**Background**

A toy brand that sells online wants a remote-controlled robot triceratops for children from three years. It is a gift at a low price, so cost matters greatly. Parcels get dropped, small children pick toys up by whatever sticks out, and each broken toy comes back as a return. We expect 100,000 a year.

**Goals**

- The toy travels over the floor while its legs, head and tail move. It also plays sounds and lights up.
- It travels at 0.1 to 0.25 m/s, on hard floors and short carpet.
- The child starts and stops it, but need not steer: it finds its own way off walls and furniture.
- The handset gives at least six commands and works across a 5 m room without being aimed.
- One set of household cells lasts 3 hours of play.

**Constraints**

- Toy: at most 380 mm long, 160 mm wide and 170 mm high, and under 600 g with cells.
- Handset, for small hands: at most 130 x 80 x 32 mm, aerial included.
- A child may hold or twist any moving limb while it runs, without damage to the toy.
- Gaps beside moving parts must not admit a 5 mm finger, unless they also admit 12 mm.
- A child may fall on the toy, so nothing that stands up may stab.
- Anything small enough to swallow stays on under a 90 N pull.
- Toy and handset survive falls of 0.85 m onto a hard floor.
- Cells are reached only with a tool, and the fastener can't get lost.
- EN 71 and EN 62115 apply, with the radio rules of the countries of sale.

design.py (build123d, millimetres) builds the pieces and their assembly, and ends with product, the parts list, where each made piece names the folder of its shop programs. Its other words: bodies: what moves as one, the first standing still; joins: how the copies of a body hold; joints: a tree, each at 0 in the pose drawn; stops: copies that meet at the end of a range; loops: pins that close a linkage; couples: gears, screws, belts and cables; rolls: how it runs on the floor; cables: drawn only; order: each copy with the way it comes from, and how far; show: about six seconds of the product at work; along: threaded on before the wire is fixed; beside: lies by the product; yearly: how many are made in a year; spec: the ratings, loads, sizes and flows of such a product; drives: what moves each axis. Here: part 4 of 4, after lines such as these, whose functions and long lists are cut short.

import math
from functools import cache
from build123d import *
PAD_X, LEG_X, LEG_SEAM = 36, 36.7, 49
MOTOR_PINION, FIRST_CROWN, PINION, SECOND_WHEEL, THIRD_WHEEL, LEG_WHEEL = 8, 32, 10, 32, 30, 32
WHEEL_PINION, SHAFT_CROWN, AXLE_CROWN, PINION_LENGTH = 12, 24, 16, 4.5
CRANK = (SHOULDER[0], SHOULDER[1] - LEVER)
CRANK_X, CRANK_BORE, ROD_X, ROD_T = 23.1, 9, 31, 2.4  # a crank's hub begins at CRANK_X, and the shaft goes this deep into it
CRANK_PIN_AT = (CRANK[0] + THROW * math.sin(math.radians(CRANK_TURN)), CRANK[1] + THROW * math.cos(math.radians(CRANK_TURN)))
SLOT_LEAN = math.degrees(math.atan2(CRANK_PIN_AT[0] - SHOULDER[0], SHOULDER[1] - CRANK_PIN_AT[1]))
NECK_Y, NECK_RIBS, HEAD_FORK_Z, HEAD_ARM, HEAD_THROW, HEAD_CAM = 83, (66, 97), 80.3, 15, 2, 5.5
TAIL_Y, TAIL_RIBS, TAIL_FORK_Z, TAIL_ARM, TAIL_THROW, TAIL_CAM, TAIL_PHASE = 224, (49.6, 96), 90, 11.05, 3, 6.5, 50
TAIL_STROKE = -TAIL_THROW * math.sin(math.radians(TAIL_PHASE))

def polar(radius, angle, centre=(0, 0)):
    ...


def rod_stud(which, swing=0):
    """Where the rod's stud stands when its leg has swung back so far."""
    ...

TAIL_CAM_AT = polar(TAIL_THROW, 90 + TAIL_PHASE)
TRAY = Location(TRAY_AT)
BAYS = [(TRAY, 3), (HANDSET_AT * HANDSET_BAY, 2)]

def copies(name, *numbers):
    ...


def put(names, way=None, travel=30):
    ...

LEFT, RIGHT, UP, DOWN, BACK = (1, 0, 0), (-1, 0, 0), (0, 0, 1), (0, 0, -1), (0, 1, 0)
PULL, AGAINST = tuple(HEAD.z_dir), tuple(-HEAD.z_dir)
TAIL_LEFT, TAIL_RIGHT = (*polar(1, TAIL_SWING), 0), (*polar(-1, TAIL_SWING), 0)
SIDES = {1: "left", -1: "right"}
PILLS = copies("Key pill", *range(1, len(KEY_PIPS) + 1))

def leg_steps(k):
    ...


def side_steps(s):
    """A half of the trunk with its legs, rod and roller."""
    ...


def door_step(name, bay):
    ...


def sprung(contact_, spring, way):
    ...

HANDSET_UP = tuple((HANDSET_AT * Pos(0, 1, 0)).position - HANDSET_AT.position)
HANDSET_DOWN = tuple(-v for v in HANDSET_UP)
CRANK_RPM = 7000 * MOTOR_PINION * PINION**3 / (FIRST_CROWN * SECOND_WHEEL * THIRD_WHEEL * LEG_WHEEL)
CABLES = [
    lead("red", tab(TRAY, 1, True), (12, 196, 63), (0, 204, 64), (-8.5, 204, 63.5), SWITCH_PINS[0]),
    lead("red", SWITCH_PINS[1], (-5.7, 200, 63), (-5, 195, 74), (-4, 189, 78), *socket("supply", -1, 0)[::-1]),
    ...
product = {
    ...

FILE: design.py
    "loops": [
        *({"type": "slot", "between": [f"{side} front leg", "crank"], "at": [s * (LEG_X + 2), *CRANK_PIN_AT], "axis": LEFT, "along": (0, *polar(1, SLOT_LEAN + 90))} for s, side in SIDES.items()),
        *({"between": [f"{side} rod", f"{side} hind leg"], "at": [s * (ROD_X + ROD_T / 2), *rod_stud("hind")], "axis": LEFT} for s, side in SIDES.items()),
        {"type": "slot", "between": ["head slider", "crank"], "at": [-HEAD_ARM, CRANK[0], CRANK[1] + HEAD_THROW], "axis": LEFT, "along": UP},
        {"type": "slot", "between": ["tail slider", "crank"], "at": [-TAIL_ARM, CRANK[0] + TAIL_CAM_AT[0], CRANK[1] + TAIL_CAM_AT[1]], "axis": LEFT, "along": UP},
        {"type": "slot", "between": ["head", "head slider"], "at": [-HEAD_ARM, NECK_Y, HEAD_FORK_Z], "axis": UP, "along": LEFT},
        {"type": "slot", "between": ["tail", "tail slider"], "at": [-TAIL_ARM, TAIL_Y + TAIL_STROKE, TAIL_FORK_Z], "axis": UP, "along": TAIL_LEFT},
    ],
    "couples": [
        {"follows": "third gear", "drive": "crank", "ratio": -LEG_WHEEL / PINION, "between": ["Third gear-1", "Leg gear-1"]},
        {"follows": "second gear", "drive": "third gear", "ratio": -THIRD_WHEEL / PINION, "between": ["Second gear-1", "Third gear-1"]},
        {"follows": "first gear", "drive": "second gear", "ratio": -SECOND_WHEEL / PINION, "between": ["First gear-1", "Second gear-1"]},
        {"follows": "motor", "drive": "first gear", "ratio": FIRST_CROWN / MOTOR_PINION, "between": ["Motor pinion-1", "First gear-1"]},
        {"follows": "upright shaft", "drive": "second gear", "ratio": WHEEL_PINION / SHAFT_CROWN, "between": ["Shaft crown-1", "Second gear-1"]},
        # a differential: the wheel follows the shaft's turn less the turret's, so that a blocked wheel swings the turret round
        {"follows": "drive wheel", "drive": "upright shaft", "ratio": PINION / AXLE_CROWN, "between": ["Axle crown-1", "Shaft pinion-1"]},
    ],
    # Rated: 1 mN m through 123 to 1 and four meshes, less what the wheels take. Peak: the clutch slips there.
    "drives": [{"joint": "crank", "by": ["Motor-1", "Motor shaft-1"], "rated": 0.06, "peak": 0.085, "speed": round(6 * CRANK_RPM)}],
    "rolls": {"along": [0, -1, 0], "wheels": [["drive wheel", "Tyre-1"], ["drive wheel", "Tyre-2"], ["left roller", "Roller-1"], ["right roller", "Roller-2"]], "driven_by": "drive wheel"},
    "beside": ["Handset back-1"],
    # One rail of 4.5 V from three AA cells, 0.7 A with motor, sound and lamps and 1.2 A at the motor's start: plus contact, slide switch,
    # main board J1 (resettable fuse, and a MOSFET that blocks reversed cells), minus contact.
    # Each of the board's plugs is of another series or pole count, so that leads can't be swapped.
    # Motor: bridge U2, which is switched off when the motor stalls, plug J2. Speaker: amplifier U4, J3. Eye LEDs: J4, through the socket in the chest. Crest LEDs and touch foil: J5. Aerial wire: J6.
    # The handset runs on 3 V from two AA cells, 15 mA, through its plug J1 and a MOSFET that blocks reversed cells; J2 feeds its spring aerial.
    # The plugs on the boards aren't drawn, nor the 40 of spare length in the speaker's leads and in the head
    "cables": CABLES,
    "order": [
        {"group": "upright", "steps": [put("Upright shaft-1"), put("Shaft pinion-1", DOWN), put("Wheel spring-1", UP), put("Shaft crown-1", UP), put("Wheel clutch-1", UP)]},
        *({"group": f"wheel {n}", "steps": [put(f"Drive wheel-{n}"), put(f"Tyre-{n}", inward)]} for n, inward in ((1, RIGHT), (2, LEFT))),
        {"group": "axle", "steps": [put("Axle-1"), put("Axle crown-1", RIGHT)]},
        {"group": "turret", "steps": [put("Turret half-2"), put("@axle", LEFT), put("@upright", LEFT), put("Turret half-1", LEFT), put("Turret screw-1", LEFT), put("Turret screw-2", RIGHT),
                                      put("@wheel 1", LEFT), put("@wheel 2", RIGHT)]},
        {"group": "motor", "steps": [put(["Motor-1", "Motor shaft-1"]), put("Motor pinion-1", (0, -1, 0))]},
        {"group": "leg shaft", "steps": [put("Leg shaft-1"), put("Clutch-1", LEFT), put("Leg gear-1", RIGHT, 50), put("Clutch spring-1", RIGHT, 50)]},
        {"group": "tail", "steps": [put("Left tail-1"), put("Tail yoke-1", TAIL_RIGHT), put("Tail crest-1", TAIL_RIGHT), put("Right tail-1", TAIL_RIGHT, 40), put(copies("Tail screw", 1, 2), TAIL_RIGHT),
                                    put(["Cap-5", "Middle stud-1", "Small stud-1"], TAIL_LEFT), put(["Cap-6", "Middle stud-2", "Small stud-2"], TAIL_RIGHT)]},
        {"group": "gearbox", "steps": [
            put("Right gearbox-1"), put(["Long gear pin-1", *copies("Short gear pin", 1, 2)], LEFT, 40), put("First gear-1", LEFT), put("@motor", LEFT, 40), put("@turret", LEFT, 45), put("Second gear-1", LEFT), put("Third gear-1", LEFT),
            put("@leg shaft", LEFT, 60), put("Left gearbox-1", LEFT, 40), put(copies("Gearbox screw", 1, 2, 3, 4), RIGHT), put("Tail slider-1", RIGHT), put("Cams-1", RIGHT),
            put("Crank-1", LEFT), put("Crank-2", RIGHT), {"put": ["Head slider-1"], "path": [[-4, 0, 0], [0, 0, 70]]}, put(copies("Slider screw", 1, 2), RIGHT)]},
        sprung("End contact-1", "Cell spring-1", BACK), sprung("Bridge contact-2", "Cell spring-2", (0, -1, 0)), sprung("Bridge contact-1", "Cell spring-3", BACK),
        {"group": "tray", "steps": [put("Battery tray-1"), put("Door insert-1", DOWN), *(put(f"@contact with Cell spring-{n}", DOWN) for n in (1, 2, 3)), put("End contact-2", DOWN), put(["Switch-1", "Switch knob-1"], UP),
                                    put(copies("Switch screw", 1, 2), UP), put("Main board-1", UP), put(copies("Board screw", 1, 2), UP)]},
        {"group": "left eye", "steps": [put("Left eye-1"), put("Eye LED-1", RIGHT)]},
        {"group": "right eye", "steps": [put("Right eye-1"), put("Eye LED-2", LEFT)]},
        {"group": "head", "steps": [put("Face shell-1"), put(["Brow horn-1", "Brow horn-2", "Nose horn-1"], PULL), put("@left eye", LEFT, 50), put("@right eye", RIGHT, 50), put("Frill panels-1", AGAINST, 50),
                                    put("Frill back-1", AGAINST, 50), put(copies("Head screw", 1, 2, 3, 4), AGAINST), put("Lower jaw-1", AGAINST, 50), put(copies("Head screw", 5, 6), AGAINST, 40)]},
        *(leg_steps(k) for k in range(4)),
        {"group": "left side", "steps": [*side_steps(1), put("Speaker-1", RIGHT, 50), put(copies("Speaker screw", 1, 2), RIGHT, 50)]},
        sprung("End contact-3", "Cell spring-4", HANDSET_DOWN), sprung("Bridge contact-3", "Cell spring-5", HANDSET_UP),
        {"group": "handset back", "steps": [put("Handset back-1"), put("Door insert-2", DOWN), put("@contact with Cell spring-4", DOWN), put("@contact with Cell spring-5", DOWN), put("End contact-4", DOWN)]},
        {"group": "keys", "steps": [put("Key mat-1"), put(PILLS, DOWN)]},
        {"group": "aerial", "steps": [put("Aerial-1"), put("Spring aerial-1", HANDSET_DOWN)]},
        {"group": "handset", "steps": [put("Handset front-1"), put(["Left trim-1", "Right trim-1"], UP), put("@keys", DOWN), put("Handset board-1", DOWN),
                                       put("@aerial", DOWN), put("@handset back", DOWN), put(copies("Handset screw", 1, 2, 3, 4), DOWN), put(copies("Cell", 4, 5), DOWN),
                                       door_step("Handset door-1", BAYS[1][0]), put("Door screw-2", DOWN)]},
        # all is laid into the right half; as the left one goes on, only the crank pin has to find its funnel, in a leg that is free to swing
        *side_steps(-1), put("Touch foil-1", LEFT, 50), put("Neck socket-1", LEFT), put("@tray", LEFT, 60), put("@gearbox", LEFT, 90), put("Head carrier-1", LEFT, 50), put("@tail", TAIL_LEFT, 60),
        put("Back crest-1", LEFT), put("Crest board-1", LEFT), put("@left side", LEFT, 70), put(copies("Body screw", *range(1, 7)), RIGHT, 90),
        {"put": ["Neck plug-1"], "path": [[0, -7, 0], [0, 0, 50]]}, put("@head", PULL, 70), put(copies("Cell", 1, 2, 3), DOWN, 60), door_step("Battery door-1", TRAY), put("Door screw-1", DOWN, 50), put("@handset", (0, -1, 0), 60),
    ],
    "show": [{"light": True, "move": {"crank": -540}, "seconds": 2, "steady": True}, {"light": True, "move": {"crank": 0}, "seconds": 2, "steady": True}, {"light": True, "move": {"turret": 360}, "seconds": 2}],
    # size: the toy's 340 and 70 more for the handset that lies in front of it; grams: estimated, about 515 for the toy and 95 for the handset
    "spec": {"size": [145, 410, 150], "grams": 610, "volts": 4.5, "watts": 1.8, "run_hours": 3},
}
